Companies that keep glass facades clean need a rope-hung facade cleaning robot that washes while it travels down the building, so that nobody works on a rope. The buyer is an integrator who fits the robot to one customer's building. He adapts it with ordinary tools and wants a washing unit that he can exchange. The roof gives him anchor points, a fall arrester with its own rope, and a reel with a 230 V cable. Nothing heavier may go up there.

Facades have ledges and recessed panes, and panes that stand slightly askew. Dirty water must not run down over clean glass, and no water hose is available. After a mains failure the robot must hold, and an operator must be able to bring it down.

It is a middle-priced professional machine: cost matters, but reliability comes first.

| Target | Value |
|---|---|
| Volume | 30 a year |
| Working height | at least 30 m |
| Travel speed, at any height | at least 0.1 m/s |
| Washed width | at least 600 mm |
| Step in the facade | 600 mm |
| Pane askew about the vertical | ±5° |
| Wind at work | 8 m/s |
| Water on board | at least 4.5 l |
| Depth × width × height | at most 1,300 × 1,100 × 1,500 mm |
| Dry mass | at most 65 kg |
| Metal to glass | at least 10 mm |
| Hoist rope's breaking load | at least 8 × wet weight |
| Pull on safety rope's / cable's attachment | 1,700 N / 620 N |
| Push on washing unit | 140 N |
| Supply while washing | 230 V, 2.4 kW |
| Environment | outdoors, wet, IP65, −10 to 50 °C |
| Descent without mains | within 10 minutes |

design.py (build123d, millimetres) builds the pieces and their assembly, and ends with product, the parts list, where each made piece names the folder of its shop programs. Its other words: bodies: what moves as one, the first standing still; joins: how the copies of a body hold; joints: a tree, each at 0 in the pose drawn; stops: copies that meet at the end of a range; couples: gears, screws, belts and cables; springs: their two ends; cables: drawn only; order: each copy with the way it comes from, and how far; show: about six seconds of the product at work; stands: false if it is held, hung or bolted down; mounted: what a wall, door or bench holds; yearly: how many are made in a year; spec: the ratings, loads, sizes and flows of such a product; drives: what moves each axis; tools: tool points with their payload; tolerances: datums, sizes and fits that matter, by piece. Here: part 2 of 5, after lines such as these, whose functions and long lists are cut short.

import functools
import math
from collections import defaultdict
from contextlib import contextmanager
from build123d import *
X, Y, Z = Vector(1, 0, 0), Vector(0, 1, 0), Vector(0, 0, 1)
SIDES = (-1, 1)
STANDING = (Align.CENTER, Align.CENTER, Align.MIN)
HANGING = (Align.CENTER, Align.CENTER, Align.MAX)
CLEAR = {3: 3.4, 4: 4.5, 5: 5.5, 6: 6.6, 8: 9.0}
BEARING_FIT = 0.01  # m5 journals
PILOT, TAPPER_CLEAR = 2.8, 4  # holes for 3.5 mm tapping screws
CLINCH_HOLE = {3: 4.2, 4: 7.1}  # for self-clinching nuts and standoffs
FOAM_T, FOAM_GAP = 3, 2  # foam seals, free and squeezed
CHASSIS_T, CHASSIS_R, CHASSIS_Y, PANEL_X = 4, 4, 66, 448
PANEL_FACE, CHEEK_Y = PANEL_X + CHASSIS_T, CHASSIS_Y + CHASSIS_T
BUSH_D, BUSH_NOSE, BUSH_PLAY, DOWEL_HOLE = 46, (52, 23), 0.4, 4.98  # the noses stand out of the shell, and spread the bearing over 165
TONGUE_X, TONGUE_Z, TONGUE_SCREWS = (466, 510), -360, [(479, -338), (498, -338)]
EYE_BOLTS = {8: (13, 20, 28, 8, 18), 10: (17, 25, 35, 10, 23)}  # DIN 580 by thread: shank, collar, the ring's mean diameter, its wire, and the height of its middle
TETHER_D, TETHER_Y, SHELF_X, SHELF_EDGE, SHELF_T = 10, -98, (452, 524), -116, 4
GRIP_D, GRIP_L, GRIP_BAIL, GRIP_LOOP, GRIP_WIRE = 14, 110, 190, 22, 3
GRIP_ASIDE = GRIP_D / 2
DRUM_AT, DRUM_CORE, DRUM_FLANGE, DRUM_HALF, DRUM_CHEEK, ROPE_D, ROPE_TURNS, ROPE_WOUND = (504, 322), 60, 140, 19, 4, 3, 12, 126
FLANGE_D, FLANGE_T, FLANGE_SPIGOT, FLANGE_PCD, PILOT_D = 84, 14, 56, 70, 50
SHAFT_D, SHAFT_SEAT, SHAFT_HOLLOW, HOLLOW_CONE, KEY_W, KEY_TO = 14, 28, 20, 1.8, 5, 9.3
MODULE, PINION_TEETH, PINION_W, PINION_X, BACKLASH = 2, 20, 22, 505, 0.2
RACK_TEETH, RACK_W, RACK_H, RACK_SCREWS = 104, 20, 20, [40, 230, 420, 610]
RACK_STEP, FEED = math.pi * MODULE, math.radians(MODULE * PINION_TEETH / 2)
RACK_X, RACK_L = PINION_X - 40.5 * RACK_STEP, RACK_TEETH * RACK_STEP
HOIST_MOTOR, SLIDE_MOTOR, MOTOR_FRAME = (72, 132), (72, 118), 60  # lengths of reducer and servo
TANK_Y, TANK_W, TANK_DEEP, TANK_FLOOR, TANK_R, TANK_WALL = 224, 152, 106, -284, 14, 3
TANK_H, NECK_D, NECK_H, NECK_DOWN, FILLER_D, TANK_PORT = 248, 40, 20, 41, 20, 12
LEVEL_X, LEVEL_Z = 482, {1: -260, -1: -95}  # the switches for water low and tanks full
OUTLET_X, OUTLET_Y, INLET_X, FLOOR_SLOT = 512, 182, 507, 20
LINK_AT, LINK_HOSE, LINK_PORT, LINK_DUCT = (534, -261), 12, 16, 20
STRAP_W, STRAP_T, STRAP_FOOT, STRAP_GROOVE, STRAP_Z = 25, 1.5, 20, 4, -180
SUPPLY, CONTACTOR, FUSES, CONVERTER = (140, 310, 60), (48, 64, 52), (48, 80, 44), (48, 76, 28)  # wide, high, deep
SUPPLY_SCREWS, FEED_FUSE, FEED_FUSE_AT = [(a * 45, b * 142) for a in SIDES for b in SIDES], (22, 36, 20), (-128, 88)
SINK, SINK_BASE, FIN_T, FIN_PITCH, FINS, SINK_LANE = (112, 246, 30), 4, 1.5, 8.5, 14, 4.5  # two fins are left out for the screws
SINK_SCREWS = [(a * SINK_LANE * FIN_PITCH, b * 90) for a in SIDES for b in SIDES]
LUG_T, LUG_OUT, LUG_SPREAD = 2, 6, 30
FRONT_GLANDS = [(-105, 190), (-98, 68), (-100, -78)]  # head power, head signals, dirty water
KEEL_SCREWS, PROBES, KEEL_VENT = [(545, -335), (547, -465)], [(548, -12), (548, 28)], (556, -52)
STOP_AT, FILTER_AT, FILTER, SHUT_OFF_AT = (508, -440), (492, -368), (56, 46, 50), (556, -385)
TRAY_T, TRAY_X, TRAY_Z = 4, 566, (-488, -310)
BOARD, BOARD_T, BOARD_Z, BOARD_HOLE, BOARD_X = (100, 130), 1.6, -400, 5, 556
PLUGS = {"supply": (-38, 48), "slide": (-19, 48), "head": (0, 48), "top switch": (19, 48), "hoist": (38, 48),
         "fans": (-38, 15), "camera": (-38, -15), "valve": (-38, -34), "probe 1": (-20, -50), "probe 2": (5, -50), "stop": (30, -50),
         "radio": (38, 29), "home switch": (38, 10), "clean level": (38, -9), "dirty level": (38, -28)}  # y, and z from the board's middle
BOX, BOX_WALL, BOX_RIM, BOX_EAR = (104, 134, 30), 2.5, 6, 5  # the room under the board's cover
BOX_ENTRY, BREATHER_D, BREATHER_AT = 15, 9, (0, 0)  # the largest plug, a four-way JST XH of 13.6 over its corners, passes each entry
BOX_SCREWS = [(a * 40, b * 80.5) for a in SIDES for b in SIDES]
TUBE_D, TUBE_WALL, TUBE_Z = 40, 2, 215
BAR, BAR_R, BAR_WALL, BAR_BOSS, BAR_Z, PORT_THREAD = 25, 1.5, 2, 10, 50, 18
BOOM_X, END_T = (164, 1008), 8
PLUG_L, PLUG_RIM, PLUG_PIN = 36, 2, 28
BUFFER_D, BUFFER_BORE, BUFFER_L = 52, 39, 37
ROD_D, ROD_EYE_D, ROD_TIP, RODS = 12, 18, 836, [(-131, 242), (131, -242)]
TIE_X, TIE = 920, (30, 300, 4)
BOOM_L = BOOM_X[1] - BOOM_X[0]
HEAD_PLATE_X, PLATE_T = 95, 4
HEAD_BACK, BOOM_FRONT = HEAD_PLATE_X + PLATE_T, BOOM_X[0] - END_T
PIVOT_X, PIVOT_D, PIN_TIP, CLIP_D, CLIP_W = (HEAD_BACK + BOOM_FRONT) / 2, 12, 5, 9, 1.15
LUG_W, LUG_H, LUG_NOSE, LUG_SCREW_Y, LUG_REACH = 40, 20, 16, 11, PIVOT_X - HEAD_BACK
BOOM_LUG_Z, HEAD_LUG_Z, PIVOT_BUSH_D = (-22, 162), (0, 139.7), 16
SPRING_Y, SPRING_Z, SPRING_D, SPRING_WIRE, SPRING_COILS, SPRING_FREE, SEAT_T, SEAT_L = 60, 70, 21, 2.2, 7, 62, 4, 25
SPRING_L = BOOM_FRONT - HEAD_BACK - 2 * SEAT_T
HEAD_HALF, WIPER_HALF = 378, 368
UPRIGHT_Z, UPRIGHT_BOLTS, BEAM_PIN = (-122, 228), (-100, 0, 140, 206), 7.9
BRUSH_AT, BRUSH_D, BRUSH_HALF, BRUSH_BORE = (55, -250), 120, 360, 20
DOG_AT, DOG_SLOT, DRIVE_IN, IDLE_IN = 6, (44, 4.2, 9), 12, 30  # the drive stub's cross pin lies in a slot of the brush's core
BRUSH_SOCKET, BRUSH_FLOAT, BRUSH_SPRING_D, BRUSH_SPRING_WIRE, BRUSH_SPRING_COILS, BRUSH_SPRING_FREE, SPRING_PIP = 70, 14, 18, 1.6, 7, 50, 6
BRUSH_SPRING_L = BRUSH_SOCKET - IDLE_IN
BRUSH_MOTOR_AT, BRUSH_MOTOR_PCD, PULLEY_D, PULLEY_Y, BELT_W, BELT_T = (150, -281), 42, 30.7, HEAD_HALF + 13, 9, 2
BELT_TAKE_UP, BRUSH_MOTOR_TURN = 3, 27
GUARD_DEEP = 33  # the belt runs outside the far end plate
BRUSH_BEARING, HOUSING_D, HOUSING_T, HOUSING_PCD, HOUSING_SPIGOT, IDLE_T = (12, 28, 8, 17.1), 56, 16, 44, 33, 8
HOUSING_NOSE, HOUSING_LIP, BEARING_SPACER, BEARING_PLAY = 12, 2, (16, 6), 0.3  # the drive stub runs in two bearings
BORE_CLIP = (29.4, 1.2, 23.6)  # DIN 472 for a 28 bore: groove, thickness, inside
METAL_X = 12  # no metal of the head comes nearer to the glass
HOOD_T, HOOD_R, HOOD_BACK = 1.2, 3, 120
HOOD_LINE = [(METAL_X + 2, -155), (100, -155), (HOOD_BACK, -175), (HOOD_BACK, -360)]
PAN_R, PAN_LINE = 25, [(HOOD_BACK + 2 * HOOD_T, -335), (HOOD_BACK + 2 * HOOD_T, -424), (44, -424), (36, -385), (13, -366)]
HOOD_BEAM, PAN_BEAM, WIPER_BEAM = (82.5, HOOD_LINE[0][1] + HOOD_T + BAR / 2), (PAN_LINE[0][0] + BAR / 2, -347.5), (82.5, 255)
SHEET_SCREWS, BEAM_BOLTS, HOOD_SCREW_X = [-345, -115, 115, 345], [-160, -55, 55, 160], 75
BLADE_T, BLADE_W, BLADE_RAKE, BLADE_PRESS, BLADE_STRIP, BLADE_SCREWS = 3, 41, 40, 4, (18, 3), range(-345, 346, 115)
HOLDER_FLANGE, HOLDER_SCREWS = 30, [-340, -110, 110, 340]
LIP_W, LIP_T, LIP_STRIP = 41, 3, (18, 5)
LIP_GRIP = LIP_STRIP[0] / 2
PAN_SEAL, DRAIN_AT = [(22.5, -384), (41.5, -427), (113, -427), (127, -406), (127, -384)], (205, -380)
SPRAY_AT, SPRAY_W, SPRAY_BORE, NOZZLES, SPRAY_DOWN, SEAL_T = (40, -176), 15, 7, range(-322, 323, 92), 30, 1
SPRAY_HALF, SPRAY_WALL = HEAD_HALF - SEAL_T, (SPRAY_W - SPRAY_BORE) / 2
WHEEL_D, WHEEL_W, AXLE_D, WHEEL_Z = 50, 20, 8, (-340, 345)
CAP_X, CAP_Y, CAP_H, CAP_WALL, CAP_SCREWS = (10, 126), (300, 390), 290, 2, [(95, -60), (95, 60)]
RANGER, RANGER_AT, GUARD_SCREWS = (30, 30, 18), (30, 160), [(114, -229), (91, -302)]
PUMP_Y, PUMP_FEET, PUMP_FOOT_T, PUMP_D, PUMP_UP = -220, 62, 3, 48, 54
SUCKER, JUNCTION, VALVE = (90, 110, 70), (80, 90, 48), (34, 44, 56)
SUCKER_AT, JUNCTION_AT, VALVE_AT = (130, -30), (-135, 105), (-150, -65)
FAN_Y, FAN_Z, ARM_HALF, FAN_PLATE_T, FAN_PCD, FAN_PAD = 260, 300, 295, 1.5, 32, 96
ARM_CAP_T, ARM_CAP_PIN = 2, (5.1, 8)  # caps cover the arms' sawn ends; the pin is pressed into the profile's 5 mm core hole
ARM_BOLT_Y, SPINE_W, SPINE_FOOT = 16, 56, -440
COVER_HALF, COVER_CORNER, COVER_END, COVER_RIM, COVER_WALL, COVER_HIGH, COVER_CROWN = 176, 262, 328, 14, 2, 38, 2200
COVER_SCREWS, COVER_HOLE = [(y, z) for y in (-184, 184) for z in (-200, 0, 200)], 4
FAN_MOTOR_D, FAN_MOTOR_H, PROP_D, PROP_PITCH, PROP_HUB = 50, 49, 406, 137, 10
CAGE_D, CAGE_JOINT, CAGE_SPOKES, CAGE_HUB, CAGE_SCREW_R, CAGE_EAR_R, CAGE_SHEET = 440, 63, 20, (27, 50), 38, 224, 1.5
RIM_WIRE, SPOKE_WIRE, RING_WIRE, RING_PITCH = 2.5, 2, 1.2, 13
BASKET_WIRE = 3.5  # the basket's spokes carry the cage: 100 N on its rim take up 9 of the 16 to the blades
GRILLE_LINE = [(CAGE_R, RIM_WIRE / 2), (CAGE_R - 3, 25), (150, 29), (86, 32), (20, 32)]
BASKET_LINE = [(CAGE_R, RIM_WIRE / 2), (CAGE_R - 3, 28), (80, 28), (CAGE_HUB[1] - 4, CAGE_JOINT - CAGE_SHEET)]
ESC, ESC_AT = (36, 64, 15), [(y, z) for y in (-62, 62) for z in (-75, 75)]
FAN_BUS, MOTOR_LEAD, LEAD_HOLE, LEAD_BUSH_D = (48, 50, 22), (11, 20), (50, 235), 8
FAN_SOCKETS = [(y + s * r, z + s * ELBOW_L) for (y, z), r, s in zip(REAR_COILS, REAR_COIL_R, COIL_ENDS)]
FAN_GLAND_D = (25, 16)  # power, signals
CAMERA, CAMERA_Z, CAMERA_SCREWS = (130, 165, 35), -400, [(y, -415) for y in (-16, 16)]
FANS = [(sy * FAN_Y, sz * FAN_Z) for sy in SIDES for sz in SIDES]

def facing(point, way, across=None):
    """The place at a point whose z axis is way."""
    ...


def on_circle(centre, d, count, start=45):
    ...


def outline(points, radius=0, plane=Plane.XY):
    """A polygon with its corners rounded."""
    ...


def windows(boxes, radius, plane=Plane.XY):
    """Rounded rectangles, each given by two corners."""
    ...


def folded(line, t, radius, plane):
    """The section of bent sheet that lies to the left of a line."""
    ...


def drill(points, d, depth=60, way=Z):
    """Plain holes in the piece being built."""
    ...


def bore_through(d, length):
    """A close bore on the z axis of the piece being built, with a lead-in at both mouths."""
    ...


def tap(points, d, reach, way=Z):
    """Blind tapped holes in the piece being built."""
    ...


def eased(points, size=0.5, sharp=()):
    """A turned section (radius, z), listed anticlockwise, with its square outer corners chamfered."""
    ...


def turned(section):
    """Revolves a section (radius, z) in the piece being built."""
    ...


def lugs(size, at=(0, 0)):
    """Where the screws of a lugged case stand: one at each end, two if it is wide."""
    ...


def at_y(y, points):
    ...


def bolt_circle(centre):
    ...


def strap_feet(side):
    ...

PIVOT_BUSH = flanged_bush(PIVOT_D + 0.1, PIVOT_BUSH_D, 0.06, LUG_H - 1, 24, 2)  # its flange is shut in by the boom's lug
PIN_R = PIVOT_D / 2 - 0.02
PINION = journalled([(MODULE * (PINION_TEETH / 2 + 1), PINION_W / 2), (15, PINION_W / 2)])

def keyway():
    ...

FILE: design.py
def tooth_gap():
    """The space between two involute teeth of the pinion, about +x."""
    pitch = MODULE * PINION_TEETH / 2
    base, root, angle = pitch * math.cos(math.radians(20)), pitch - 1.25 * MODULE, math.radians(20)
    half = lambda r: (math.pi * MODULE / 2 + BACKLASH) / (2 * pitch) - (math.tan(angle) - angle) + math.tan(a := math.acos(base / r)) - a
    radii = [base + (pitch + 1.2 * MODULE - base) * k / 5 for k in range(6)]
    with BuildSketch() as gap:
        with BuildLine():
            flanks = [[(r * math.cos(half(r)), s * r * math.sin(half(r))) for r in radii] for s in SIDES]
            for flank in flanks:
                Spline(*flank)
            Polyline(flanks[0][0], (root + 0.5, -0.98), (root, -0.55), (root, 0.55), (root + 0.5, 0.98), flanks[1][0])
            Line(flanks[0][-1], flanks[1][-1])
        make_face()
    return gap.sketch


def make_pinion_shaft():
    with BuildPart() as pinion:
        turned(PINION)
        keyway()
        with BuildSketch():
            with PolarLocations(0, PINION_TEETH, start_angle=180 / PINION_TEETH):
                add(tooth_gap())
        extrude(amount=PINION_W / 2 + 0.1, both=True, mode=Mode.SUBTRACT)
    return pinion.part


def make_rack():
    """Along x, with a gap's middle at half a pitch from its end."""
    width = lambda above: RACK_STEP / 4 + above * math.tan(math.radians(20))
    line, root = RACK_H - MODULE, -1.25 * MODULE
    with BuildPart() as rack:
        Box(RACK_L, RACK_W, RACK_H, align=(Align.MIN, Align.CENTER, Align.MIN))
        with BuildSketch(Plane.XZ):
            with Locations(*[((k + 0.5) * RACK_STEP, line) for k in range(RACK_TEETH)]):
                Polygon((-width(root), root), (width(root), root), (width(MODULE), MODULE), (-width(MODULE), MODULE), align=None)
        extrude(amount=RACK_W, both=True, mode=Mode.SUBTRACT)
        tap([(x, 0) for x in RACK_SCREWS], 5, 35 - BAR)
    return rack.part


def gearmotor(reducer, servo):
    """A 60 mm servo on its planetary reducer: 50 pilot, four M5 on 70, the shaft toward +z and the plug at +x."""
    with BuildPart() as motor:
        extrude(windows([(-31, -31, 31, 31)], 5), -14)
        Cylinder(MOTOR_FRAME / 2, reducer, align=HANGING)
        extrude(windows([(-30, -30, 30, 30)], 7, Plane.XY.offset(12 - reducer)), -servo - 12)
        with Locations((MOTOR_FRAME / 2 + 7, 0, -reducer - 50)):
            Box(14, 30, 40)
        Cylinder(PILOT_D / 2 - 0.02, 2.8, align=STANDING)
        drill([(0, 0, 3)], 20.1, 23, -Z)
        drill(bolt_circle((0, 0)), 5, 10, -Z)
    return motor.part


def make_reducer_shaft():
    """14 mm with a 5 x 5 key to DIN 6885."""
    with BuildPart() as shaft:
        turned(eased([(0, -19.9), (10, -19.9), (10, 2.8), (SHAFT_D / 2 - 0.01, 2.8), (SHAFT_D / 2 - 0.01, 33), (0, 33)]))
        with Locations((6.5, 0, 20)):
            Box(5, KEY_W - 0.02, 22)
    return shaft.part


def make_wound_rope():
    with BuildPart() as rope:
        half = ROPE_TURNS * ROPE_D / 2
        layers = [(ROPE_WOUND / 2 - 0.9 * (k % 2 == 0), half * (k / ROPE_TURNS - 1)) for k in range(2 * ROPE_TURNS + 1)]
        turned(eased([(DRUM_CORE / 2, -half), *layers, (DRUM_CORE / 2, half)], ROPE_D / 2))
    return rope.part


# ---- Body: tanks and electrics, lying with x along the wall, y up and z outward

def tank_form(wall=0):
    """The outside of either tank, or the room in it; its back has a groove for the strap."""
    y, floor, half = STRAP_Z - TANK_FLOOR, TANK_DEEP - STRAP_GROOVE - wall, STRAP_W / 2 + 0.5 + 0.4 * wall
    with BuildPart() as form:
        with Locations((0, wall, wall)):
            Box(TANK_W - 2 * wall, TANK_H - 2 * wall, TANK_DEEP - 2 * wall, align=(Align.CENTER, Align.MIN, Align.MIN))
        fillet(form.edges(), TANK_R - wall)
        with Locations((0, TANK_H - NECK_DOWN, wall)):
            Cylinder(NECK_D / 2 - wall, NECK_H, align=HANGING)
        for end, radius in ((-1, 3 + wall), (0, 6 - wall)):
            fillet(form.edges().filter_by(GeomType.CIRCLE).filter_by(lambda e: abs(e.radius - NECK_D / 2 + wall) < 0.01).sort_by(Axis.Z)[end], radius)
        extrude(outline([(y - half, floor), (y + half, floor), (y + half + 8, floor + 8), (y - half - 8, floor + 8)], plane=Plane.YZ), TANK_W, both=True, mode=Mode.SUBTRACT)
    return form.part


def tank_ports(side):
    """What sits in each port, its diameter, its place and the way into the tank."""
    inboard = lambda x, z: (-side * TANK_W / 2, z - TANK_FLOOR, x - PANEL_FACE)
    ports = [("Hose fitting" if side > 0 else "Drain plug", TANK_PORT, (side * (OUTLET_Y - TANK_Y), 0, OUTLET_X - PANEL_FACE), Y),
             ("Level switch", TANK_PORT, inboard(LEVEL_X, LEVEL_Z[side]), X * side), ("Link fitting", LINK_PORT, inboard(*LINK_AT), X * side)]
    return ports + [("Hose fitting", TANK_PORT, inboard(INLET_X, FRONT_GLANDS[2][1]), -X)] * (side < 0)


def tank(side):
    with BuildPart() as body:
        add(tank_form())
        add(tank_form(TANK_WALL), mode=Mode.SUBTRACT)
        drill([(0, TANK_H - NECK_DOWN, -NECK_H)], FILLER_D, TANK_WALL + 1)
        for _, d, at, way in tank_ports(side):
            drill([at], d, TANK_WALL + 1, way)
    return body.part


def make_clean_tank():
    return tank(1)


def make_dirty_tank():
    return tank(-1)


def make_tank_strap():
    half, foot, high = TANK_W / 2 + 0.3, TANK_W / 2 + STRAP_T + STRAP_FOOT, TANK_DEEP - STRAP_GROOVE
    with BuildPart() as strap:
        line = [(-foot, 0), (-half, 0), (-half, high), (half, high), (half, 0), (foot, 0)]
        extrude(folded(line, STRAP_T, STRAP_T, Plane.XZ), STRAP_W / 2, both=True)
        drill([(y - TANK_Y, 0) for y, _ in strap_feet(1)[:2]], CLEAR[4], STRAP_T)
    return strap.part


def board_holes():
    return [(a * (BOARD[0] / 2 - BOARD_HOLE), b * (BOARD[1] / 2 - BOARD_HOLE)) for a in SIDES for b in SIDES]


def make_electronics_tray():
    low, high = TRAY_Z
    with BuildPart() as tray:
        line = [(470, -CHASSIS_Y), (TRAY_X, -CHASSIS_Y), (TRAY_X, CHASSIS_Y), (470, CHASSIS_Y)]
        extrude(folded(line, TRAY_T, TRAY_T, Plane.XY.offset(low)), high - low)
        extrude(windows([(440, low - 30, 537, TONGUE_Z)], 10, Plane.XZ), 80, both=True, mode=Mode.SUBTRACT)
        drill([(x, -80, z) for x, z in TONGUE_SCREWS + KEEL_SCREWS], 4, 160, Y)
        drill([(TRAY_X, y, BOARD_Z + z) for y, z in board_holes()], CLINCH_HOLE[3], TRAY_T, -X)
        drill([(TRAY_X, y, BOARD_Z + z) for y, z in BOX_SCREWS], 4, TRAY_T, -X)
    return tray.part


def box_outline(grow, z=0):
    return windows([(-BOX[0] / 2 - grow, -BOX[1] / 2 - grow, BOX[0] / 2 + grow, BOX[1] / 2 + grow)], 3 + grow, Plane.XY.offset(z))


def make_board_cover():
    """Its four feet stand on the tray at z = 0 and set the gasket's squeeze; each lead has an entry over its plug."""
    with BuildPart() as cover:
        extrude(box_outline(BOX_WALL, FOAM_GAP), BOX[2] + BOX_WALL - FOAM_GAP)
        fillet(cover.faces().sort_by(Axis.Z)[-1].edges(), 3)
        extrude(box_outline(BOX_RIM, FOAM_GAP), BOX_EAR - FOAM_GAP)
        extrude(windows([(y - 6, -abs(z) - 6, y + 6, abs(z) + 6) for y, z in BOX_SCREWS[::2]], 5, Plane.XY.offset(FOAM_GAP)), BOX_EAR - FOAM_GAP)
        with Locations(*BOX_SCREWS):
            Cylinder(5, BOX_EAR, align=STANDING)
        extrude(box_outline(0), BOX[2], mode=Mode.SUBTRACT)
        drill(BOX_SCREWS, CLEAR[4])
        drill([(-y, z) for y, z in PLUGS.values()], BOX_ENTRY)
        drill([BREATHER_AT], BREATHER_D)
    return cover.part


def make_board_gasket():
    with BuildPart() as gasket:
        extrude(box_outline(BOX_RIM - 0.5), FOAM_T)
        extrude(box_outline(0), FOAM_T, mode=Mode.SUBTRACT)
    return gasket.part


def make_controller_board():
    with BuildPart() as board:
        Box(*BOARD, BOARD_T, align=STANDING)
        drill(board_holes(), 3.2)
    return board.part


def cased(size, screw=4, ribs=0):
    """A bought unit in a case with a lug at each end, and cooling ribs if it has them."""
    with BuildPart() as case:
        extrude(windows([(-size[0] / 2, -size[1] / 2, size[0] / 2, size[1] / 2)], 4), size[2])
        chamfer(case.faces().sort_by(Axis.Z)[-1].edges(), 1.5)
        half = lugs(size)[-1][0] + 9
        extrude(windows([(-half, -size[1] / 2 - 2 * LUG_OUT, half, size[1] / 2 + 2 * LUG_OUT)], 4), LUG_T)
        drill(lugs(size), CLEAR[screw])
        if ribs:
            with Locations((0, 0, size[2])), GridLocations(size[0] / (ribs + 1), 0, ribs, 1):
                Box(size[0] / (ribs + 1) / 2, size[1] * 0.8, 6, mode=Mode.SUBTRACT)
    return case.part


def make_power_supply():
    """It is cooled through its base, which has eight M4."""
    with BuildPart() as supply:
        extrude(windows([(-SUPPLY[0] / 2, -SUPPLY[1] / 2, SUPPLY[0] / 2, SUPPLY[1] / 2)], 4), SUPPLY[2])
        chamfer(supply.faces().sort_by(Axis.Z)[-1].edges(), 1.5)
        drill(SUPPLY_SCREWS + SINK_SCREWS, 4, 8)
    return supply.part


def sink_section():
    """The base lies on y = 0, and the fins stand toward +y."""
    with BuildSketch() as section:
        Rectangle(SINK[0], SINK_BASE, align=(Align.CENTER, Align.MIN))
        with Locations(*[(place * FIN_PITCH, 0) for k in range(FINS) if abs(place := k - (FINS - 1) / 2) != SINK_LANE]):
            Rectangle(FIN_T, SINK[2], align=(Align.CENTER, Align.MIN))
    return section.sketch


def make_heat_sink():
    """It lies on the supply's base with thermal paste, and its fins stand out through the front shell."""
    with BuildPart() as sink:
        extrude(sink_section(), SINK[1] / 2, both=True)
        drill(at_y(0, SINK_SCREWS), CLEAR[4], SINK_BASE, Y)
    return sink.part


def revolved(section):
    """A bought round part."""
    with BuildPart() as part:
        turned(section)
    return part.part


def make_filter():
    """An in-line cartridge filter that lies along x on two lugs."""
    with BuildPart() as housing:
        with Locations((0, 0, 26)):
            Cylinder(23, 86, rotation=(0, 90, 0))
        fillet(housing.edges().filter_by(GeomType.CIRCLE), 6)
        Box(*FILTER, align=STANDING)
        extrude(windows([(-9, -35, 9, 35)], 4), LUG_T)
        drill(lugs(FILTER), TAPPER_CLEAR)
    return housing.part


def eye_bolt(d):
    shank, collar, mean, wire, high = EYE_BOLTS[d]
    with BuildPart() as eye:
        turned([(0, -shank), (d / 2, -shank), (d / 2, 0), (collar / 2, 0), (collar / 2, 0.4 * d), (0.6 * d, 0.9 * d), (0, 0.9 * d)])
        with Locations((0, 0, high)):
            Torus(mean / 2, wire / 2, rotation=(0, 90, 0))
    return eye.part


def make_tether_grip():
    """A sleeve of wire mesh that tightens as it is pulled, with a bail and a loop; z = 0 is where the loop bears on the eye."""
    middle = (GRIP_LOOP - GRIP_WIRE) / 2
    with BuildPart() as grip:
        with Locations((0, 0, middle)):
            Torus(GRIP_LOOP / 2, GRIP_WIRE / 2, rotation=(0, 90, 0))
        with Locations((0, 0, GRIP_LOOP - 2 * GRIP_WIRE)):
            Cylinder(GRIP_WIRE, 20, align=STANDING)
            Cylinder(GRIP_WIRE / 2, GRIP_BAIL, align=STANDING)
        with Locations((GRIP_ASIDE, 0, GRIP_BAIL)):
            Cylinder(GRIP_D / 2, GRIP_L, align=STANDING)
        drill([(GRIP_ASIDE, 0, GRIP_BAIL)], TETHER_D, GRIP_L)
    return grip.part


def make_rope_hook():
    with BuildPart() as hook:
        with BuildSketch(Plane.YZ):
            with Locations((0, 50)):
                SlotOverall(70, 36, rotation=90)
                SlotOverall(54, 20, rotation=90, mode=Mode.SUBTRACT)
        extrude(amount=4, both=True)
        fillet(hook.edges().filter_by(lambda e: abs(e.center().X) > 3.9), 3)
        Cylinder(5, 19, align=STANDING)
    return hook.part


# ---- Boom

def profile(length):
    """A length of the 25 mm section, along z, with its screw port tapped M6 at both ends."""
    extrude(profile_section(), length)
    for z, way in ((0, Z), (length, -Z)):
        drill([(0, 0, z)], 6, PORT_THREAD, way)


def profile_section():
    with BuildSketch() as section:
        RectangleRounded(BAR, BAR, BAR_R)
        RectangleRounded(BAR - 2 * BAR_WALL, BAR - 2 * BAR_WALL, 0.8, mode=Mode.SUBTRACT)
        Rectangle(BAR - 1, BAR_WALL)
        Circle(BAR_BOSS / 2)
        Circle(2.5, mode=Mode.SUBTRACT)
    return section.sketch


def across(stations, d, way, start=0, depth=BAR, aside=0):
    """Cross holes in a profile at stations along it."""
    drill([Vector(0, 0, s - start) - way * BAR / 2 + Z.cross(way) * aside for s in stations], d, depth, way)


def make_upper_bar():
    with BuildPart() as bar:
        profile(BOOM_L)
        across([TIE_X], CLEAR[5], Y, BOOM_X[0])
    return bar.part


def make_rack_bar():
    with BuildPart() as bar:
        profile(BOOM_L)
        across([TIE_X], CLEAR[5], Y, BOOM_X[0])
        across([RACK_X + x for x in RACK_SCREWS], CLEAR[5], X, BOOM_X[0])
    return bar.part


TUBE_L = BOOM_L - 2 * PLUG_RIM
TUBE_PLUG = eased([(0, 0), (TUBE_D / 2 - 0.1, 0), (TUBE_D / 2 - 0.1, PLUG_RIM), (TUBE_D / 2 - TUBE_WALL - 0.1, PLUG_RIM), (TUBE_D / 2 - TUBE_WALL - 0.1, PLUG_L), (0, PLUG_L)])


def make_guide_tube():
    with BuildPart() as tube:
        Cylinder(TUBE_D / 2, TUBE_L, align=STANDING)
        drill([(0, 0)], TUBE_D - 2 * TUBE_WALL, TUBE_L)
        drill([(-TUBE_D, 0, z) for z in (PLUG_PIN - PLUG_RIM, TUBE_L - PLUG_PIN + PLUG_RIM)], 4, 2 * TUBE_D, X)
    return tube.part


def make_tube_plug():
    with BuildPart() as plug:
        turned(TUBE_PLUG)
        tap([(0, 0)], 8, 20 - END_T)
        drill([(-TUBE_D, 0, PLUG_PIN)], 4, 2 * TUBE_D, X)
    return plug.part


def make_buffer():
    with BuildPart() as buffer:
        Cylinder(BUFFER_D / 2, BUFFER_L, align=STANDING)
        drill([(0, 0)], BUFFER_BORE)
    return buffer.part


def make_coil_rod():
    with BuildPart() as rod:
        Cylinder(ROD_D / 2, ROD_TIP - BOOM_X[0], align=STANDING)
        tap([(0, 0)], 6, 20 - END_T)
    return rod.part


def make_cross_tie():
    with BuildPart() as tie:
        extrude(windows([(-TIE[0] / 2, -TIE[1] / 2, TIE[0] / 2, TIE[1] / 2)], 4), TIE[2])
        drill([(0, s * BAR_Z) for s in SIDES], CLEAR[5])
    return tie.part


def lug_screws(heights):
    return [(s * LUG_SCREW_Y, z) for z in heights for s in SIDES]


SPRINGS = [(s * SPRING_Y, SPRING_Z) for s in SIDES]


def make_boom_plate():
    with BuildPart() as plate:
        extrude(outline([(28, 243), (-150, 262), (-150, 222), (-28, 180), (-28, 95), (-78, 88), (-78, 52), (-28, 45), (-28, -243), (150, -262), (150, -222), (28, -180), (28, 45), (78, 52), (78, 88), (28, 95)], 10), END_T)
        extrude(windows([(-12, -175, 12, -80), *[(-s * 40, s * 218, -s * 95, s * 236) for s in SIDES]], 8), END_T, mode=Mode.SUBTRACT)
        drill([(0, s * TUBE_Z) for s in SIDES], CLEAR[8])
        drill([(0, s * BAR_Z) for s in SIDES] + RODS + lug_screws(BOOM_LUG_Z), CLEAR[6])
        drill(SPRINGS, CLEAR[4])
    return plate.part


ARM_BOLTS = [(a * ARM_BOLT_Y, b * FAN_Z) for a in SIDES for b in SIDES]


def make_fan_spine():
    with BuildPart() as spine:
        extrude(windows([(-SPINE_W / 2, SPINE_FOOT, SPINE_W / 2, FAN_Z + BAR / 2)], 8), END_T)
        extrude(windows([(-14, a, 14, b) for a, b in ((75, 180), (-180, -75), (-25, 25), (-390, -325))], 10), END_T, mode=Mode.SUBTRACT)
        drill([(0, s * TUBE_Z) for s in SIDES], CLEAR[8])
        drill([(0, s * BAR_Z) for s in SIDES], CLEAR[6])
        drill(ARM_BOLTS + CAMERA_SCREWS, CLEAR[5])
    return spine.part


# ---- Yaw pivot

LUG_OUTLINE = [(-LUG_REACH, -LUG_W / 2), (-8, -LUG_W / 2), (LUG_NOSE, -11), (LUG_NOSE, 11), (-8, LUG_W / 2), (-LUG_REACH, LUG_W / 2)]


def lug(bore):
    with BuildPart() as part:
        with BuildSketch() as sketch:
            add(outline(LUG_OUTLINE))
            fillet(sketch.vertices().filter_by(lambda v: v.X > -10), 10)
        extrude(amount=LUG_H)
        bore_through(bore, LUG_H)
        tap([(-LUG_REACH, s * LUG_SCREW_Y, LUG_H / 2) for s in SIDES], 6, 12, X)
    return part.part


def make_boom_lug():
    return lug(PIVOT_D)


def make_head_lug():
    return lug(PIVOT_BUSH_D)


def make_pivot_bush():
    with BuildPart() as bush:
        turned(PIVOT_BUSH)
    return bush.part


PIN_GRIP = BOOM_LUG_Z[1] - HEAD_LUG_Z[1] + LUG_H + 0.4
PIVOT_PIN = [(0, -PIN_GRIP - PIN_TIP), (PIN_R - 1, -PIN_GRIP - PIN_TIP), (PIN_R, 1 - PIN_GRIP - PIN_TIP), (PIN_R, -PIN_GRIP - CLIP_W), (CLIP_D / 2, -PIN_GRIP - CLIP_W), (CLIP_D / 2, -PIN_GRIP),
             (PIN_R, -PIN_GRIP), (PIN_R, 0), (7.5, 0), (7.5, 3.5), (7, 4), (0, 4)]
SPRING_SEAT = eased([(0, 0), (13, 0), (13, SEAT_T), (7.5, SEAT_T), (7.5, SEAT_L), (0, SEAT_L)])


def make_pivot_pin():
    with BuildPart() as pin:
        turned(PIVOT_PIN)
    return pin.part


def make_spring_seat():
    with BuildPart() as seat:
        turned(SPRING_SEAT)
        tap([(0, 0)], 4, 12)
    return seat.part


def make_yaw_spring():
    with BuildPart() as spring:
        Cylinder(SPRING_D / 2, SPRING_L, align=STANDING)
        drill([(0, 0)], SPRING_D - 2 * SPRING_WIRE)
    return spring.part


# ---- Head. Its beams lie along their z with x outward.

HEAD_UNITS = lugs(SUCKER, SUCKER_AT) + lugs(JUNCTION, JUNCTION_AT) + lugs(VALVE, VALVE_AT)
HEAD_BOLTS = [(y, beam[1]) for beam in (HOOD_BEAM, WIPER_BEAM) for y in BEAM_BOLTS] + [(s * SPRING_Y, z) for s in SIDES for z in UPRIGHT_BOLTS]


def make_head_plate():
    with BuildPart() as plate:
        extrude(windows([(-180, HOOD_BEAM[1] - BAR / 2, 180, WIPER_BEAM[1] + BAR / 2)], 10), PLATE_T)
        lights = [(-42, a, 42, b) for a, b in ((-95, -25), (25, 115), (165, 220))] + [(80, a, 165, b) for a, b in ((-75, 15), (50, 220))] + [(-80, a, -165, b) for a, b in ((-22, 40), (70, 140), (172, 220))]
        extrude(windows(lights, 10), PLATE_T, mode=Mode.SUBTRACT)
        drill(HEAD_BOLTS, CLEAR[5])
        drill(lug_screws(HEAD_LUG_Z), CLEAR[6])
        drill(SPRINGS, CLEAR[4])
        drill(HEAD_UNITS, 4)
    return plate.part


def make_head_upright():
    """It stiffens the head plate behind a spring seat"""
    with BuildPart() as post:
        extrude(profile_section(), UPRIGHT_Z[1] - UPRIGHT_Z[0])
        across(UPRIGHT_BOLTS, CLEAR[5], X, UPRIGHT_Z[0])
        across([SPRING_Z], CLEAR[4], X, UPRIGHT_Z[0])
    return post.part


def make_hood_beam():
    with BuildPart() as beam:
        profile(2 * HEAD_HALF)
        across(BEAM_BOLTS, CLEAR[5], X, -HEAD_HALF)
        across(SHEET_SCREWS, PILOT, -Y, -HEAD_HALF, BAR_WALL, HOOD_SCREW_X - HOOD_BEAM[0])
    return beam.part


def make_pan_beam():
    """Its web stands upright."""
    with BuildPart() as beam:
        profile(2 * HEAD_HALF)
        across(SHEET_SCREWS, PILOT, Y, -HEAD_HALF, BAR_WALL)
        across([PUMP_Y + s * PUMP_FEET for s in SIDES], PILOT, -Y, -HEAD_HALF, BAR_WALL)
    return beam.part


def make_wiper_beam():
    with BuildPart() as beam:
        profile(2 * WIPER_HALF)
        across(BEAM_BOLTS, CLEAR[5], X, -WIPER_HALF)
        for s in SIDES:
            across(HOLDER_SCREWS, PILOT, Y * s, -WIPER_HALF, BAR_WALL, s * (WIPER_BEAM[0] - HOOD_SCREW_X))
    return beam.part


HOUSING_SCREWS = on_circle(BRUSH_AT, HOUSING_PCD, 3, 0)
BRUSH_MOTOR_SCREWS = on_circle(BRUSH_MOTOR_AT, BRUSH_MOTOR_PCD, 4, BRUSH_MOTOR_TURN)


PAN_KNEE, PAN_EDGE = (Vector(p) for p in at_y(0, PAN_LINE[-2:]))
LIP_UP = (PAN_EDGE - PAN_KNEE).normalized()
LIP_IN = Y.cross(LIP_UP)
LIP_AT = PAN_EDGE - LIP_UP * LIP_GRIP


def beam_pins(beam):
    """Two dowels in opposite corners of a beam's hollow keep a plate from turning on its screw."""
    return [(beam[0] + s * BEAM_PIN, beam[1] + s * BEAM_PIN) for s in SIDES]

def end_plate(back, screws):
    """x outward, y up; back is the run of its rear edge. A slot carries the end of the lip strip."""
    slot = LIP_AT + LIP_IN * (HOOD_T + LIP_T + LIP_STRIP[1] / 2)
    with BuildPart() as plate:
        extrude(outline([(METAL_X, -372), (38, -428), (116, -428), *back, (108, -104), (METAL_X, -104)], 14), PLATE_T)
        drill([BRUSH_AT], HOUSING_SPIGOT + 0.1)
        drill(HOUSING_SCREWS, screws)
        drill([HOOD_BEAM, PAN_BEAM], CLEAR[6])
        drill(beam_pins(HOOD_BEAM), DOWEL_HOLE)
        drill([(WHEEL_D / 2, WHEEL_Z[0])], CLEAR[5])
        drill([SPRAY_AT], 8.5)
        with BuildSketch(), Locations((slot.X, slot.Z)):
            RectangleRounded(LIP_STRIP[0] + 1, LIP_STRIP[1] + 1, 0.5, rotation=LIP_UP.get_angle(X))
        extrude(amount=PLATE_T, mode=Mode.SUBTRACT)
    return plate.part


def make_near_end_plate():
    return end_plate([(152, -365), (152, -190)], 4)


def make_far_end_plate():
    """The motor slides in slots to tighten the belt."""
    along = math.degrees(math.atan2(BRUSH_MOTOR_AT[1] - BRUSH_AT[1], BRUSH_MOTOR_AT[0] - BRUSH_AT[0]))
    with BuildPart() as plate:
        add(end_plate([(152, -365), (180, -305), (180, -257)], CLEAR[4]))
        with BuildSketch():
            for points, d in (([BRUSH_MOTOR_AT], 26.4), (BRUSH_MOTOR_SCREWS, CLEAR[4])):
                with Locations(*points):
                    SlotCenterToCenter(BELT_TAKE_UP, d, rotation=along)
        extrude(amount=PLATE_T, mode=Mode.SUBTRACT)
        drill(GUARD_SCREWS, 4)
    return plate.part


def make_pan_seal():
    with BuildPart() as seal:
        extrude(outline(PAN_SEAL, 5), FOAM_T)
    return seal.part


def make_wheel_plate():
    level = WIPER_BEAM[1]
    with BuildPart() as plate:
        extrude(outline([(13, level - 125), (50, level - 125), (108, level - 70), (108, level + 70), (45, level + 108), (13, level + 108)], 8), PLATE_T)
        extrude(windows([(27, level - 55, 62, level + 50)], 10), PLATE_T, mode=Mode.SUBTRACT)
        drill([WIPER_BEAM], CLEAR[6])
        drill(beam_pins(WIPER_BEAM), DOWEL_HOLE)
        drill([(WHEEL_D / 2, WHEEL_Z[1])], CLEAR[5])
        drill([(x, level + z) for x, z in CAP_SCREWS] + lugs(RANGER, RANGER_AT), 4)
    return plate.part


def make_hood():
    with BuildPart() as hood:
        extrude(folded(HOOD_LINE, HOOD_T, HOOD_R, Plane.XZ), HEAD_HALF - 0.3, both=True)
        drill([(HOOD_SCREW_X, y, HOOD_LINE[0][1]) for y in SHEET_SCREWS], TAPPER_CLEAR, HOOD_T)
        drill([(HOOD_LINE[-1][0], y, PAN_BEAM[1]) for y in SHEET_SCREWS], TAPPER_CLEAR, HOOD_T, X)
    return hood.part


def make_drip_pan():
    with BuildPart() as pan:
        extrude(folded(PAN_LINE[::-1], HOOD_T, PAN_R, Plane.XZ), HEAD_HALF - FOAM_GAP, both=True)
        drill([(PAN_LINE[0][0], y, PAN_BEAM[1]) for y in SHEET_SCREWS], TAPPER_CLEAR, HOOD_T, -X)
        drill([(PAN_LINE[0][0], *DRAIN_AT)], 12.5, HOOD_T, -X)
        drill([LIP_AT + Y * y - LIP_IN for y in BLADE_SCREWS], CLEAR[4], 4, LIP_IN)
    return pan.part


def strip(half, width, thick, screws, edge, hole):
    """A flat strip along x with a row of holes on y = 0, edge from its rear edge."""
    with BuildPart() as part:
        extrude(windows([(-half, -edge, half, width - edge)], 2), thick)
        drill([(y, 0) for y in screws], hole)
    return part.part


def make_pan_lip():
    return strip(HEAD_HALF - 1, LIP_W, LIP_T, BLADE_SCREWS, LIP_STRIP[0] / 2, CLEAR[4])


def make_lip_strip():
    return strip(HEAD_HALF + PLATE_T, *LIP_STRIP, BLADE_SCREWS, LIP_STRIP[0] / 2, 4)


# A blade holder's underside lies on z = 0. What the blades wipe off runs down the glass to the pan's lip.
BLADE_UP = Vector(-math.cos(math.radians(BLADE_RAKE)), 0, math.sin(math.radians(BLADE_RAKE)))
BLADE_ON = Y.cross(BLADE_UP)
HOLDER_BEND = Vector(-BLADE_PRESS - BLADE_UP.X * (BLADE_W - BLADE_STRIP[0] + HOLDER_FLANGE) - BLADE_ON.X * HOOD_T, 0, 0)
BLADE_AT = HOLDER_BEND + BLADE_UP * (HOLDER_FLANGE - BLADE_STRIP[0] / 2)
HOLDER_Z = (WIPER_BEAM[1] - BAR / 2 - HOOD_T, WIPER_BEAM[1] + BAR / 2)


def make_blade_holder():
    tip = HOLDER_BEND + BLADE_UP * HOLDER_FLANGE
    with BuildPart() as holder:
        extrude(folded([(tip.X, tip.Z), (HOLDER_BEND.X, 0), (HEAD_PLATE_X - 0.5, 0)], HOOD_T, HOOD_R, Plane.XZ), WIPER_HALF - 1, both=True)
        drill([(HOOD_SCREW_X, y) for y in HOLDER_SCREWS], TAPPER_CLEAR, HOOD_T)
        drill([BLADE_AT + Y * y - BLADE_ON for y in BLADE_SCREWS], CLEAR[4], 4, BLADE_ON)
    return holder.part


def make_wiper_blade():
    return strip(WIPER_HALF - 1, BLADE_W, BLADE_T, BLADE_SCREWS, BLADE_STRIP[0] / 2, CLEAR[4])


def make_blade_strip():
    return strip(WIPER_HALF - 1, *BLADE_STRIP, BLADE_SCREWS, BLADE_STRIP[0] / 2, 4)


def spray_section():
    with BuildSketch() as section:
        RectangleRounded(SPRAY_W, SPRAY_W, 3)
        Circle(SPRAY_BORE / 2, mode=Mode.SUBTRACT)
    return section.sketch


def make_spray_bar():
    """A manifold profile, whose flat face seats the nozzles' seals."""
    with BuildPart() as bar:
        extrude(spray_section(), 2 * SPRAY_HALF)
        for z, way in ((0, Z), (2 * SPRAY_HALF, -Z)):
            drill([(0, 0, z)], 8, 12, way)  # M8 x 1
        drill([(0, 0, SPRAY_HALF + y) for y in NOZZLES], 4, SPRAY_W, X)
    return bar.part


def make_roller_brush():
    """Nylon tufts in 24 rows on a core that is bored 20 and slotted at each end."""
    with BuildPart() as brush:
        rows = [p for k in range(24) for p in (on_circle((0, 0), BRUSH_D, 1, 15 * k - 5)[0], on_circle((0, 0), BRUSH_D, 1, 15 * k + 5)[0], on_circle((0, 0), 70, 1, 15 * k + 7.5)[0])]
        extrude(outline(rows), BRUSH_HALF, both=True)
        for s in SIDES:
            drill([(0, 0, s * BRUSH_HALF)], BRUSH_BORE, BRUSH_SOCKET, Z * -s)
            with Locations(facing((0, 0, s * BRUSH_HALF), Z * -s)):
                Box(*DOG_SLOT, align=STANDING, mode=Mode.SUBTRACT)
    return brush.part


BEARING_Y = {-1: HEAD_HALF, 1: HEAD_HALF - HOUSING_T + HOUSING_LIP + BEARING_PLAY}
SPACER_Y = BEARING_Y[1] + BRUSH_BEARING[2]
BORE_CLIP_Y = SPACER_Y + BEARING_SPACER[1] + BRUSH_BEARING[2]
BORE_GROOVE = (round(BORE_CLIP_Y - HEAD_HALF - 0.1, 2), round(BORE_CLIP_Y - HEAD_HALF + BORE_CLIP[1], 2))
DRIVE_END, FLAT_FROM, FLAT_AT = PULLEY_Y + 20 - BRUSH_HALF, PULLEY_Y + 10 - BRUSH_HALF, 5


def stub_section(side, inner, seat_end, end=None):
    """z = 0 is the brush's end; inner is the run from the tip in the brush to the bearing's shoulder."""
    seat, shoulder, last = (BRUSH_BEARING[0] + BEARING_FIT) / 2, BEARING_Y[side] - BRUSH_HALF, seat_end + 1 - BRUSH_HALF
    journal = [(seat, shoulder), (seat, last)] + ([(5.98, last + 0.2), (5.98, end)] if end else [])
    return eased([(0, inner[0][1]), *inner, (8, inner[-1][1]), (8, shoulder), *journal, (0, journal[-1][1])])


STUB_R, PIP_R = BRUSH_BORE / 2 - 0.05, BRUSH_SPRING_D / 2 - BRUSH_SPRING_WIRE - 0.1
IDLE_STUB = stub_section(-1, [(PIP_R, -IDLE_IN - SPRING_PIP), (PIP_R, -IDLE_IN), (STUB_R, -IDLE_IN), (STUB_R, BRUSH_FLOAT)], BEARING_Y[-1] + BRUSH_BEARING[2])
DRIVE_STUB = stub_section(1, [(STUB_R, -DRIVE_IN), (STUB_R, 0), (12, 0), (12, 3)], BORE_CLIP_Y, DRIVE_END)
SPACER = eased([(6.05, 0), (BEARING_SPACER[0] / 2, 0), (BEARING_SPACER[0] / 2, BEARING_SPACER[1]), (6.05, BEARING_SPACER[1])], 0.3)
BRUSH_HOUSING = eased([(12.5, -HOUSING_T), (HOUSING_D / 2, -HOUSING_T), (HOUSING_D / 2, 0), (HOUSING_SPIGOT / 2, 0), (HOUSING_SPIGOT / 2, HOUSING_NOSE),
                       (14, HOUSING_NOSE), (14, HOUSING_LIP - HOUSING_T), (12.5, HOUSING_LIP - HOUSING_T)], sharp=[HOUSING_T - HOUSING_LIP])
IDLE_NOSE = HEAD_HALF + PLATE_T - BRUSH_HALF - BRUSH_FLOAT
IDLE_GROOVE = (round(-PLATE_T - BORE_CLIP[1] - BEARING_PLAY - 0.1, 2), -PLATE_T - BEARING_PLAY)
IDLE_HOUSING = eased([(14, -IDLE_NOSE), (HOUSING_SPIGOT / 2, -IDLE_NOSE), (HOUSING_SPIGOT / 2, 0), (HOUSING_D / 2, 0), (HOUSING_D / 2, IDLE_T),
                      (5.75, IDLE_T), (5.75, IDLE_T - HOUSING_LIP), (11, IDLE_T - HOUSING_LIP), (11, 8 - PLATE_T), (14, 8 - PLATE_T)])
WHEEL_AXLE = eased([(0, 0), (AXLE_D / 2 - 0.1, 0), (AXLE_D / 2 - 0.1, WHEEL_W + 1), (7, WHEEL_W + 1), (7, WHEEL_W + 4), (0, WHEEL_W + 4)], 0.3)


def make_idle_stub():
    with BuildPart() as stub:
        turned(IDLE_STUB)
    return stub.part


def make_drive_stub():
    with BuildPart() as stub:
        turned(DRIVE_STUB)
        drill([(-15, 0, -DOG_AT)], 4, 30, X)
        with Locations((FLAT_AT, 0, FLAT_FROM)):
            Box(3, 14, 12, align=(Align.MIN, Align.CENTER, Align.MIN), mode=Mode.SUBTRACT)
    return stub.part


def make_brush_housing():
    """Its nose passes through the end plate; both bearings lie in one bore, between its lip and a circlip."""
    with BuildPart() as housing:
        turned(BRUSH_HOUSING)
        drill([(0, 0, BORE_GROOVE[0])], BORE_CLIP[0], BORE_GROOVE[1] - BORE_GROOVE[0])
        tap(on_circle((0, 0), HOUSING_PCD, 3, 0), 4, 12 - PLATE_T, -Z)
    return housing.part


def make_bearing_spacer():
    with BuildPart() as sleeve:
        turned(SPACER)
    return sleeve.part


def make_brush_spring():
    with BuildPart() as spring:
        Cylinder(BRUSH_SPRING_D / 2, BRUSH_SPRING_L, align=STANDING)
        drill([(0, 0)], BRUSH_SPRING_D - 2 * BRUSH_SPRING_WIRE)
    return spring.part


def make_idle_housing():
    """It comes off from outside with the idle stub; the brush then slides off its drive and lifts out toward the wall."""
    with BuildPart() as housing:
        turned(IDLE_HOUSING)
        drill([(0, 0, IDLE_GROOVE[0])], BORE_CLIP[0], IDLE_GROOVE[1] - IDLE_GROOVE[0])
        drill(on_circle((0, 0), HOUSING_PCD, 3, 0), CLEAR[4])
    return housing.part


def make_wheel_axle():
    with BuildPart() as axle:
        turned(WHEEL_AXLE)
        tap([(0, 0)], 5, 12 - PLATE_T)
    return axle.part


def make_guide_wheel():
    with BuildPart() as wheel:
        Cylinder(WHEEL_D / 2, WHEEL_W, align=STANDING)
        fillet(wheel.edges().filter_by(GeomType.CIRCLE), 4)
        drill([(0, 0)], AXLE_D)
    return wheel.part


def make_brush_motor():
    """A 42 mm planetary gearmotor on a 52 mm flange, with its shaft toward +z."""
    with BuildPart() as motor:
        turned(eased([(0, -150), (19, -150), (19, -140), (21, -140), (21, -58), (20, -58), (20, -54), (21, -54), (21, -12), (26, -12), (26, 0), (13, 0), (13, 3), (6.05, 3), (6.05, -15), (0, -15)]))
        drill(on_circle((0, 0), BRUSH_MOTOR_PCD, 4, -BRUSH_MOTOR_TURN), 4, 10, -Z)
    return motor.part


def make_brush_motor_shaft():
    length = PULLEY_Y + 20 - HEAD_HALF
    with BuildPart() as shaft:
        turned(eased([(0, -14.9), (5.98, -14.9), (5.98, length), (0, length)]))
        with Locations((FLAT_AT, 0, length - 10)):
            Box(3, 14, 12, align=(Align.MIN, Align.CENTER, Align.MIN), mode=Mode.SUBTRACT)
    return shaft.part


def make_pulley():
    """HTD 5M, 20 teeth, with a hub for one set screw."""
    with BuildPart() as pulley:
        turned([(6, 0), (17.5, 0), (17.5, 1), (PULLEY_D / 2, 1), (PULLEY_D / 2, 11), (17.5, 11), (17.5, 12), (12, 12), (12, 20), (6, 20)])
        drill([(0, 0, 16)], 4, 15, X)
    return pulley.part


def belt_run(d):
    """The shape of a loop of that diameter round both brush pulleys."""
    with BuildSketch() as loop:
        SlotCenterPoint(tuple((a + b) / 2 for a, b in zip(BRUSH_AT, BRUSH_MOTOR_AT)), BRUSH_AT, d)
    return loop.sketch


def make_belt():
    with BuildPart() as belt:
        extrude(belt_run(PULLEY_D + 2 * BELT_T), BELT_W)
        extrude(belt_run(PULLEY_D), BELT_W, mode=Mode.SUBTRACT)
    return belt.part


def make_belt_guard():
    """Its rim lies on z = 0, its back toward -z."""
    with BuildPart() as guard:
        extrude(belt_run(58), -GUARD_DEEP)
        fillet(guard.faces().sort_by(Axis.Z)[0].edges(), 8)
        offset(amount=-2, openings=guard.faces().sort_by(Axis.Z)[-1])
        with BuildSketch():
            SlotCenterPoint(tuple((a + b) / 2 for a, b in zip(*GUARD_SCREWS)), GUARD_SCREWS[0], 14)
            add(belt_run(55), mode=Mode.SUBTRACT)
        extrude(amount=-LUG_T)
        drill(GUARD_SCREWS, CLEAR[4], 4, -Z)
    return guard.part


def make_corner_housing():
    """The green housing over an upper wheel; z = 0 is the wiper beam's middle, and it is open toward the wall."""
    (x0, x1), (y0, y1), half = CAP_X, CAP_Y, CAP_H / 2
    seat = WIPER_HALF + PLATE_T
    with BuildPart() as cap:
        extrude(outline([(x0, -half), (x1 - 34, -half), (x1, 46 - half), (x1, half - 46), (x1 - 34, half), (x0, half)], plane=Plane.XZ.offset(-y1)), y1 - y0)
        fillet(cap.edges() - cap.faces().sort_by(Axis.X)[0].edges(), 14)
        offset(amount=-CAP_WALL, openings=cap.faces().sort_by(Axis.X)[0])
        extrude(windows([(0, -23, HEAD_BACK, 23), (0, -52, 52, 52)], 3, Plane.XZ.offset(-y0 - 5)), 10, mode=Mode.SUBTRACT)
        with Locations(*[facing((x, seat, z), Y) for x, z in CAP_SCREWS]):
            Cylinder(7, y1 - seat - 1, align=STANDING)
        drill([(x, seat, z) for x, z in CAP_SCREWS], CLEAR[4], way=Y)
        drill([(x, seat + 5, z) for x, z in CAP_SCREWS], 9.5, way=Y)
        drill([(x1 - 5, y0 + 30, s * 80) for s in SIDES], 8, 6, X)  # the sensor's lead, and a vent
    return cap.part


def make_water_pump():
    """A diaphragm pump that lies along x above its foot."""
    with BuildPart() as pump:
        extrude(windows([(-PUMP_FEET - 8, -10, PUMP_FEET + 8, 40)], 4), PUMP_FOOT_T)
        with Locations((-22, PUMP_UP, 0)):
            Cylinder(PUMP_D / 2, 96, rotation=(0, 90, 0))
        extrude(windows([(PUMP_UP - 30, -PUMP_D / 2 - 1, PUMP_UP + 30, PUMP_D / 2 + 1)], 10, Plane.YZ.offset(25)), 45)
        drill([(s * PUMP_FEET, 0) for s in SIDES], TAPPER_CLEAR, PUMP_FOOT_T)
    return pump.part


def make_suction_pump():
    with BuildPart() as pump:
        add(cased((SUCKER[0], SUCKER[1], 30)))
        with Locations((0, 0, 30)):
            Cylinder(40, 14, align=STANDING)
            Cylinder(27, SUCKER[2] - 30, align=STANDING)
        fillet(pump.faces().sort_by(Axis.Z)[-1].edges(), 5)
    return pump.part


# ---- Fan frame. Its pieces lie with x along the wall, y up and z outward.

def barrel(grow, plane=Plane.XY, corner=30):
    """The fan cover's outline."""
    half, side, end = COVER_HALF + grow, COVER_CORNER + grow * 0.7, COVER_END + grow
    with BuildSketch(plane) as sketch:
        with BuildLine():
            for s in SIDES:
                Line((s * half, -s * side), (s * half, s * side))
                ThreePointArc((s * half, s * side), (0, s * end), (-s * half, s * side))
        make_face()
        fillet(sketch.vertices(), corner + grow)
    return sketch.sketch


def fan_screws(turn):
    """Two of a motor's four M3 on 32: turn 0 through the arm, 90 through the plate only."""
    return [p for fan in FANS for p in on_circle(fan, FAN_PCD, 2, turn)]


def lead_holes(y, z):
    """Where a motor's lead leaves the cover, and where it comes up under the motor."""
    sy, sz = math.copysign(1, y), math.copysign(1, z)
    return (sy * LEAD_HOLE[0], sz * LEAD_HOLE[1]), (y - sy * MOTOR_LEAD[0], z - sz * MOTOR_LEAD[1])


FAN_NUTS = [p for at in ESC_AT for p in lugs(ESC, at)] + lugs(FAN_BUS) + COVER_SCREWS + [p for fan in FANS for p in on_circle(fan, 2 * CAGE_SCREW_R, 4)]


def make_fan_plate():
    with BuildPart() as plate:
        with BuildSketch():
            add(barrel(COVER_RIM))
            for y, z in FANS:
                SlotCenterPoint((y * 0.78, z * 0.88), (y, z), FAN_PAD)
        extrude(amount=FAN_PLATE_T)
        drill(ARM_BOLTS, CLEAR[5])
        drill(fan_screws(0) + fan_screws(90), CLEAR[3])
        drill([p for fan in FANS for p in lead_holes(*fan)], LEAD_BUSH_D)
        for at, d in zip(FAN_SOCKETS, FAN_GLAND_D):
            drill([at], d + 0.5)
        drill(FAN_NUTS, CLINCH_HOLE[3])
    return plate.part


def make_fan_arm():
    with BuildPart() as arm:
        extrude(profile_section(), 2 * ARM_HALF)
        across([s * ARM_BOLT_Y for s in SIDES], CLEAR[5], X, -ARM_HALF)
        across([y for y, z in fan_screws(0) if z > 0], CLEAR[3], X, -ARM_HALF)
    return arm.part


def make_arm_cap():
    d, length = ARM_CAP_PIN
    with BuildPart() as cap:
        extrude(windows([(-BAR / 2, -BAR / 2, BAR / 2, BAR / 2)], BAR_R), ARM_CAP_T)
        chamfer(cap.edges().group_by(Axis.Z)[-1], 0.5)
        Cylinder(d / 2, length, align=(Align.CENTER, Align.CENTER, Align.MAX))
        chamfer(cap.edges().sort_by(Axis.Z)[0], 0.5)
    return cap.part


@functools.cache
def cover_form(wall=0):
    """The dome, with an edge radius of 6."""
    with BuildPart() as form:
        extrude(barrel(-6, Plane.XY.offset(-10)), COVER_HIGH + 10, dir=Z)
        draft(form.faces() - form.faces().filter_by(Plane.XY), Plane.XY, 5)
        with BuildSketch(Plane.XY.offset(COVER_HIGH - 6 - COVER_CROWN)):
            with BuildLine():
                arc = CenterArc((0, 0), COVER_CROWN, -12, 24)
                Polyline(arc @ 1, (0, (arc @ 1).Y), (0, (arc @ 0).Y), arc @ 0)
            make_face()
        revolve(axis=Axis((0, 0, COVER_HIGH - 6 - COVER_CROWN), Y), revolution_arc=-180, mode=Mode.INTERSECT)
        offset(amount=6 - wall, kind=Kind.ARC)
    return form.part


def make_fan_cover():
    with BuildPart() as cover:
        extrude(barrel(COVER_RIM), COVER_WALL, dir=Z)
        add(cover_form())
        flange = cover.faces().filter_by(Plane.XY).filter_by(lambda f: abs(f.center().Z - COVER_WALL) < 0.01)[0]
        fillet(flange.inner_wires()[0].edges(), 3)
        add(cover_form(COVER_WALL), mode=Mode.SUBTRACT)
        split(bisect_by=Plane.XY)
        drill(COVER_SCREWS, COVER_HOLE)
    return cover.part


def make_fan_stator():
    """Four M3 on 32 in its base; the windings are potted, and the bell's skirt ends just above the base."""
    with BuildPart() as stator:
        turned(eased([(0, 0), (FAN_MOTOR_D / 2, 0), (FAN_MOTOR_D / 2, 7), (21, 7), (21, 38), (3.05, 38), (3.05, 6), (0, 6)]))
        drill(on_circle((0, 0), FAN_PCD, 4, 0), 3, 10)
    return stator.part


PROP_SCREWS = [(s * 7.5, 0) for s in SIDES]


def make_fan_rotor():
    with BuildPart() as rotor:
        turned([(0, 6.1), (3, 6.1), (3, 38.2), (21.4, 38.2), (21.4, 7.5), (FAN_MOTOR_D / 2, 7.5), (FAN_MOTOR_D / 2, 40), (13, 44), (13, FAN_MOTOR_H), (2, FAN_MOTOR_H), (2, FAN_MOTOR_H + 5), (0, FAN_MOTOR_H + 5)])
        drill([(*p, FAN_MOTOR_H) for p in PROP_SCREWS], 3, 8, -Z)
    return rotor.part


def propeller(hand):
    """16 x 5.4 inch; hand 1 blows toward +z when it turns clockwise, seen from there. Stations as (share of the radius, chord, thickness)."""
    stations = [(0.05, 11, 6), (0.15, 24, 5), (0.3, 39, 3.6), (0.45, 40, 3.1), (0.6, 36, 2.7), (0.75, 30, 2.2), (0.9, 21, 1.6), (1, 8, 1)]
    with BuildPart() as blade:
        for share, chord, thick in stations:
            r = share * PROP_D / 2
            twist = min(math.degrees(math.atan(PROP_PITCH / (2 * math.pi * r))), 130 * share)
            with BuildSketch(Plane((r, 0, PROP_HUB / 2), Y, X).rotated((hand * twist, 0, 0))):
                with BuildLine():
                    for camber in (0.4, -0.6):
                        ThreePointArc((-chord / 2, 0), (0, thick * camber), (chord / 2, 0))
                make_face()
        loft()
    with BuildPart() as prop:
        with PolarLocations(0, 2):
            add(blade.part)
        Cylinder(13, PROP_HUB, align=STANDING)
        drill([(0, 0)], 4.05)
        drill(PROP_SCREWS, 3.2)
    return prop.part


def cage_ears():
    # Four screws hold the halves together
    return on_circle((0, 0), 2 * CAGE_EAR_R, 4)


def cage_half(line, wire, hub, ear, hole):
    """Spokes bent to a line (radius, z) from the rim to a hub of sheet, with rings welded on them; z = 0 is the joint between the halves."""
    path = Wire.make_polygon([(r, 0, z) for r, z in line], close=False)
    count = round((path.length - path.edges()[0].length) / RING_PITCH)
    rim = path.edges()[0].length
    stations = [rim / 2] + [rim + 2.5 + (path.length - rim - 2.5) * k / count for k in range(count)]
    with BuildPart() as spoke:
        with BuildSketch(Plane(path @ 0, Y, path % 0)):
            RegularPolygon(wire / 2, 6)
        sweep(path=path, transition=Transition.RIGHT)
    with BuildPart() as half:
        with BuildSketch(Plane.XZ):
            with Locations(*[((p := path @ (s / path.length)).X, p.Z) for s in stations]):
                RegularPolygon(RING_WIRE / 2, 6, rotation=15)
            with Locations(line[0]):
                RegularPolygon(RIM_WIRE / 2, 6, rotation=30)
        revolve(axis=Axis.Z)
        turned([(hub[0], line[-1][1]), (hub[1], line[-1][1]), (hub[1], line[-1][1] + CAGE_SHEET), (hub[0], line[-1][1] + CAGE_SHEET)])
        with PolarLocations(0, CAGE_SPOKES):
            add(spoke.part)
        with Locations(*cage_ears()):
            Cylinder(5.5, ear, align=STANDING)
        drill(cage_ears(), hole, ear)
    return half.part


def make_cage_grille():
    return cage_half(GRILLE_LINE, SPOKE_WIRE, (0, 26), CAGE_SHEET, CLEAR[3])


def make_cage_basket():
    with BuildPart() as basket:
        add(cage_half(BASKET_LINE, BASKET_WIRE, CAGE_HUB, 4, 3))
        drill(on_circle((0, 0), 2 * CAGE_SCREW_R, 4), CLEAR[3], CAGE_JOINT)
    return basket.part


def make_camera():
    with BuildPart() as camera:
        Box(*CAMERA, align=HANGING)
        fillet(camera.edges(), 5)
        drill([(-15, -CAMERA[1] / 2, -CAMERA[2] / 2)], 24, 3, Y)
        drill([(y, z - CAMERA_Z) for y, z in CAMERA_SCREWS], 5, 10, -Z)
    return camera.part


# ---- Standard parts, to the catalogue's sizes

def screw(d, length, head, high, key, domed=False):
    crown = [(head / 2, high * 0.15), (head * 0.42, high * 0.55), (head * 0.22, high)] if domed else [(head / 2, high * 0.9), (head * 0.45, high)]
    with BuildPart() as part:
        turned([(0, -length), (d * 0.38, -length), (d / 2, d * 0.12 - length), (d / 2, 0), (head / 2, 0), *crown, (0, high)])
        with BuildSketch(Plane.XY.offset(high)):
            RegularPolygon(key / 2, 6, major_radius=False)
        extrude(amount=-high * 0.55, mode=Mode.SUBTRACT)
    return part.part


def cap_screw(d, length):
    return screw(d, length, {3: 5.5, 4: 7, 5: 8.5, 6: 10, 8: 13}[d], d, {3: 2.5, 4: 3, 5: 4, 6: 5, 8: 6}[d])


def button_screw(d, length):
    return screw(d, length, 1.9 * d, 0.55 * d, {3: 2, 4: 2.5, 5: 3}[d], True)


def nut(d, flats, high):
    with BuildPart() as part:
        with BuildSketch():
            RegularPolygon(flats / 2, 6, major_radius=False)
        extrude(amount=high * 0.75)
        Cylinder(flats * 0.46, high, align=STANDING)
        drill([(0, 0)], d)
    return part.part


def ring(bore, d, start, end):
    return revolved([(bore / 2, start), (d / 2, start), (d / 2, end), (bore / 2, end)] if bore else eased([(0, start), (d / 2, start), (d / 2, end), (0, end)], d / 10))


def gland(d, flats, high, bore, thread=8):
    with BuildPart() as part:
        turned([(bore / 2, -thread), (d / 2, -thread), (d / 2, 0), (flats * 0.4, 0), (flats * 0.4, 5.5), (flats * 0.55, 5.5), (flats * 0.55, high - 6), (flats * 0.4, high), (bore / 2, high)])
        with BuildSketch():
            RegularPolygon(flats / 2, 6, major_radius=False)
            Circle(bore / 2, mode=Mode.SUBTRACT)
        extrude(amount=3.5)
    return part.part


def make_clip():
    with BuildPart() as clip:
        turned([(4.5, 0), (9.25, 0), (9.25, 1.1), (4.5, 1.1)])
        Box(10, 7.6, 4, align=(Align.MIN, Align.CENTER, Align.CENTER), mode=Mode.SUBTRACT)
    return clip.part
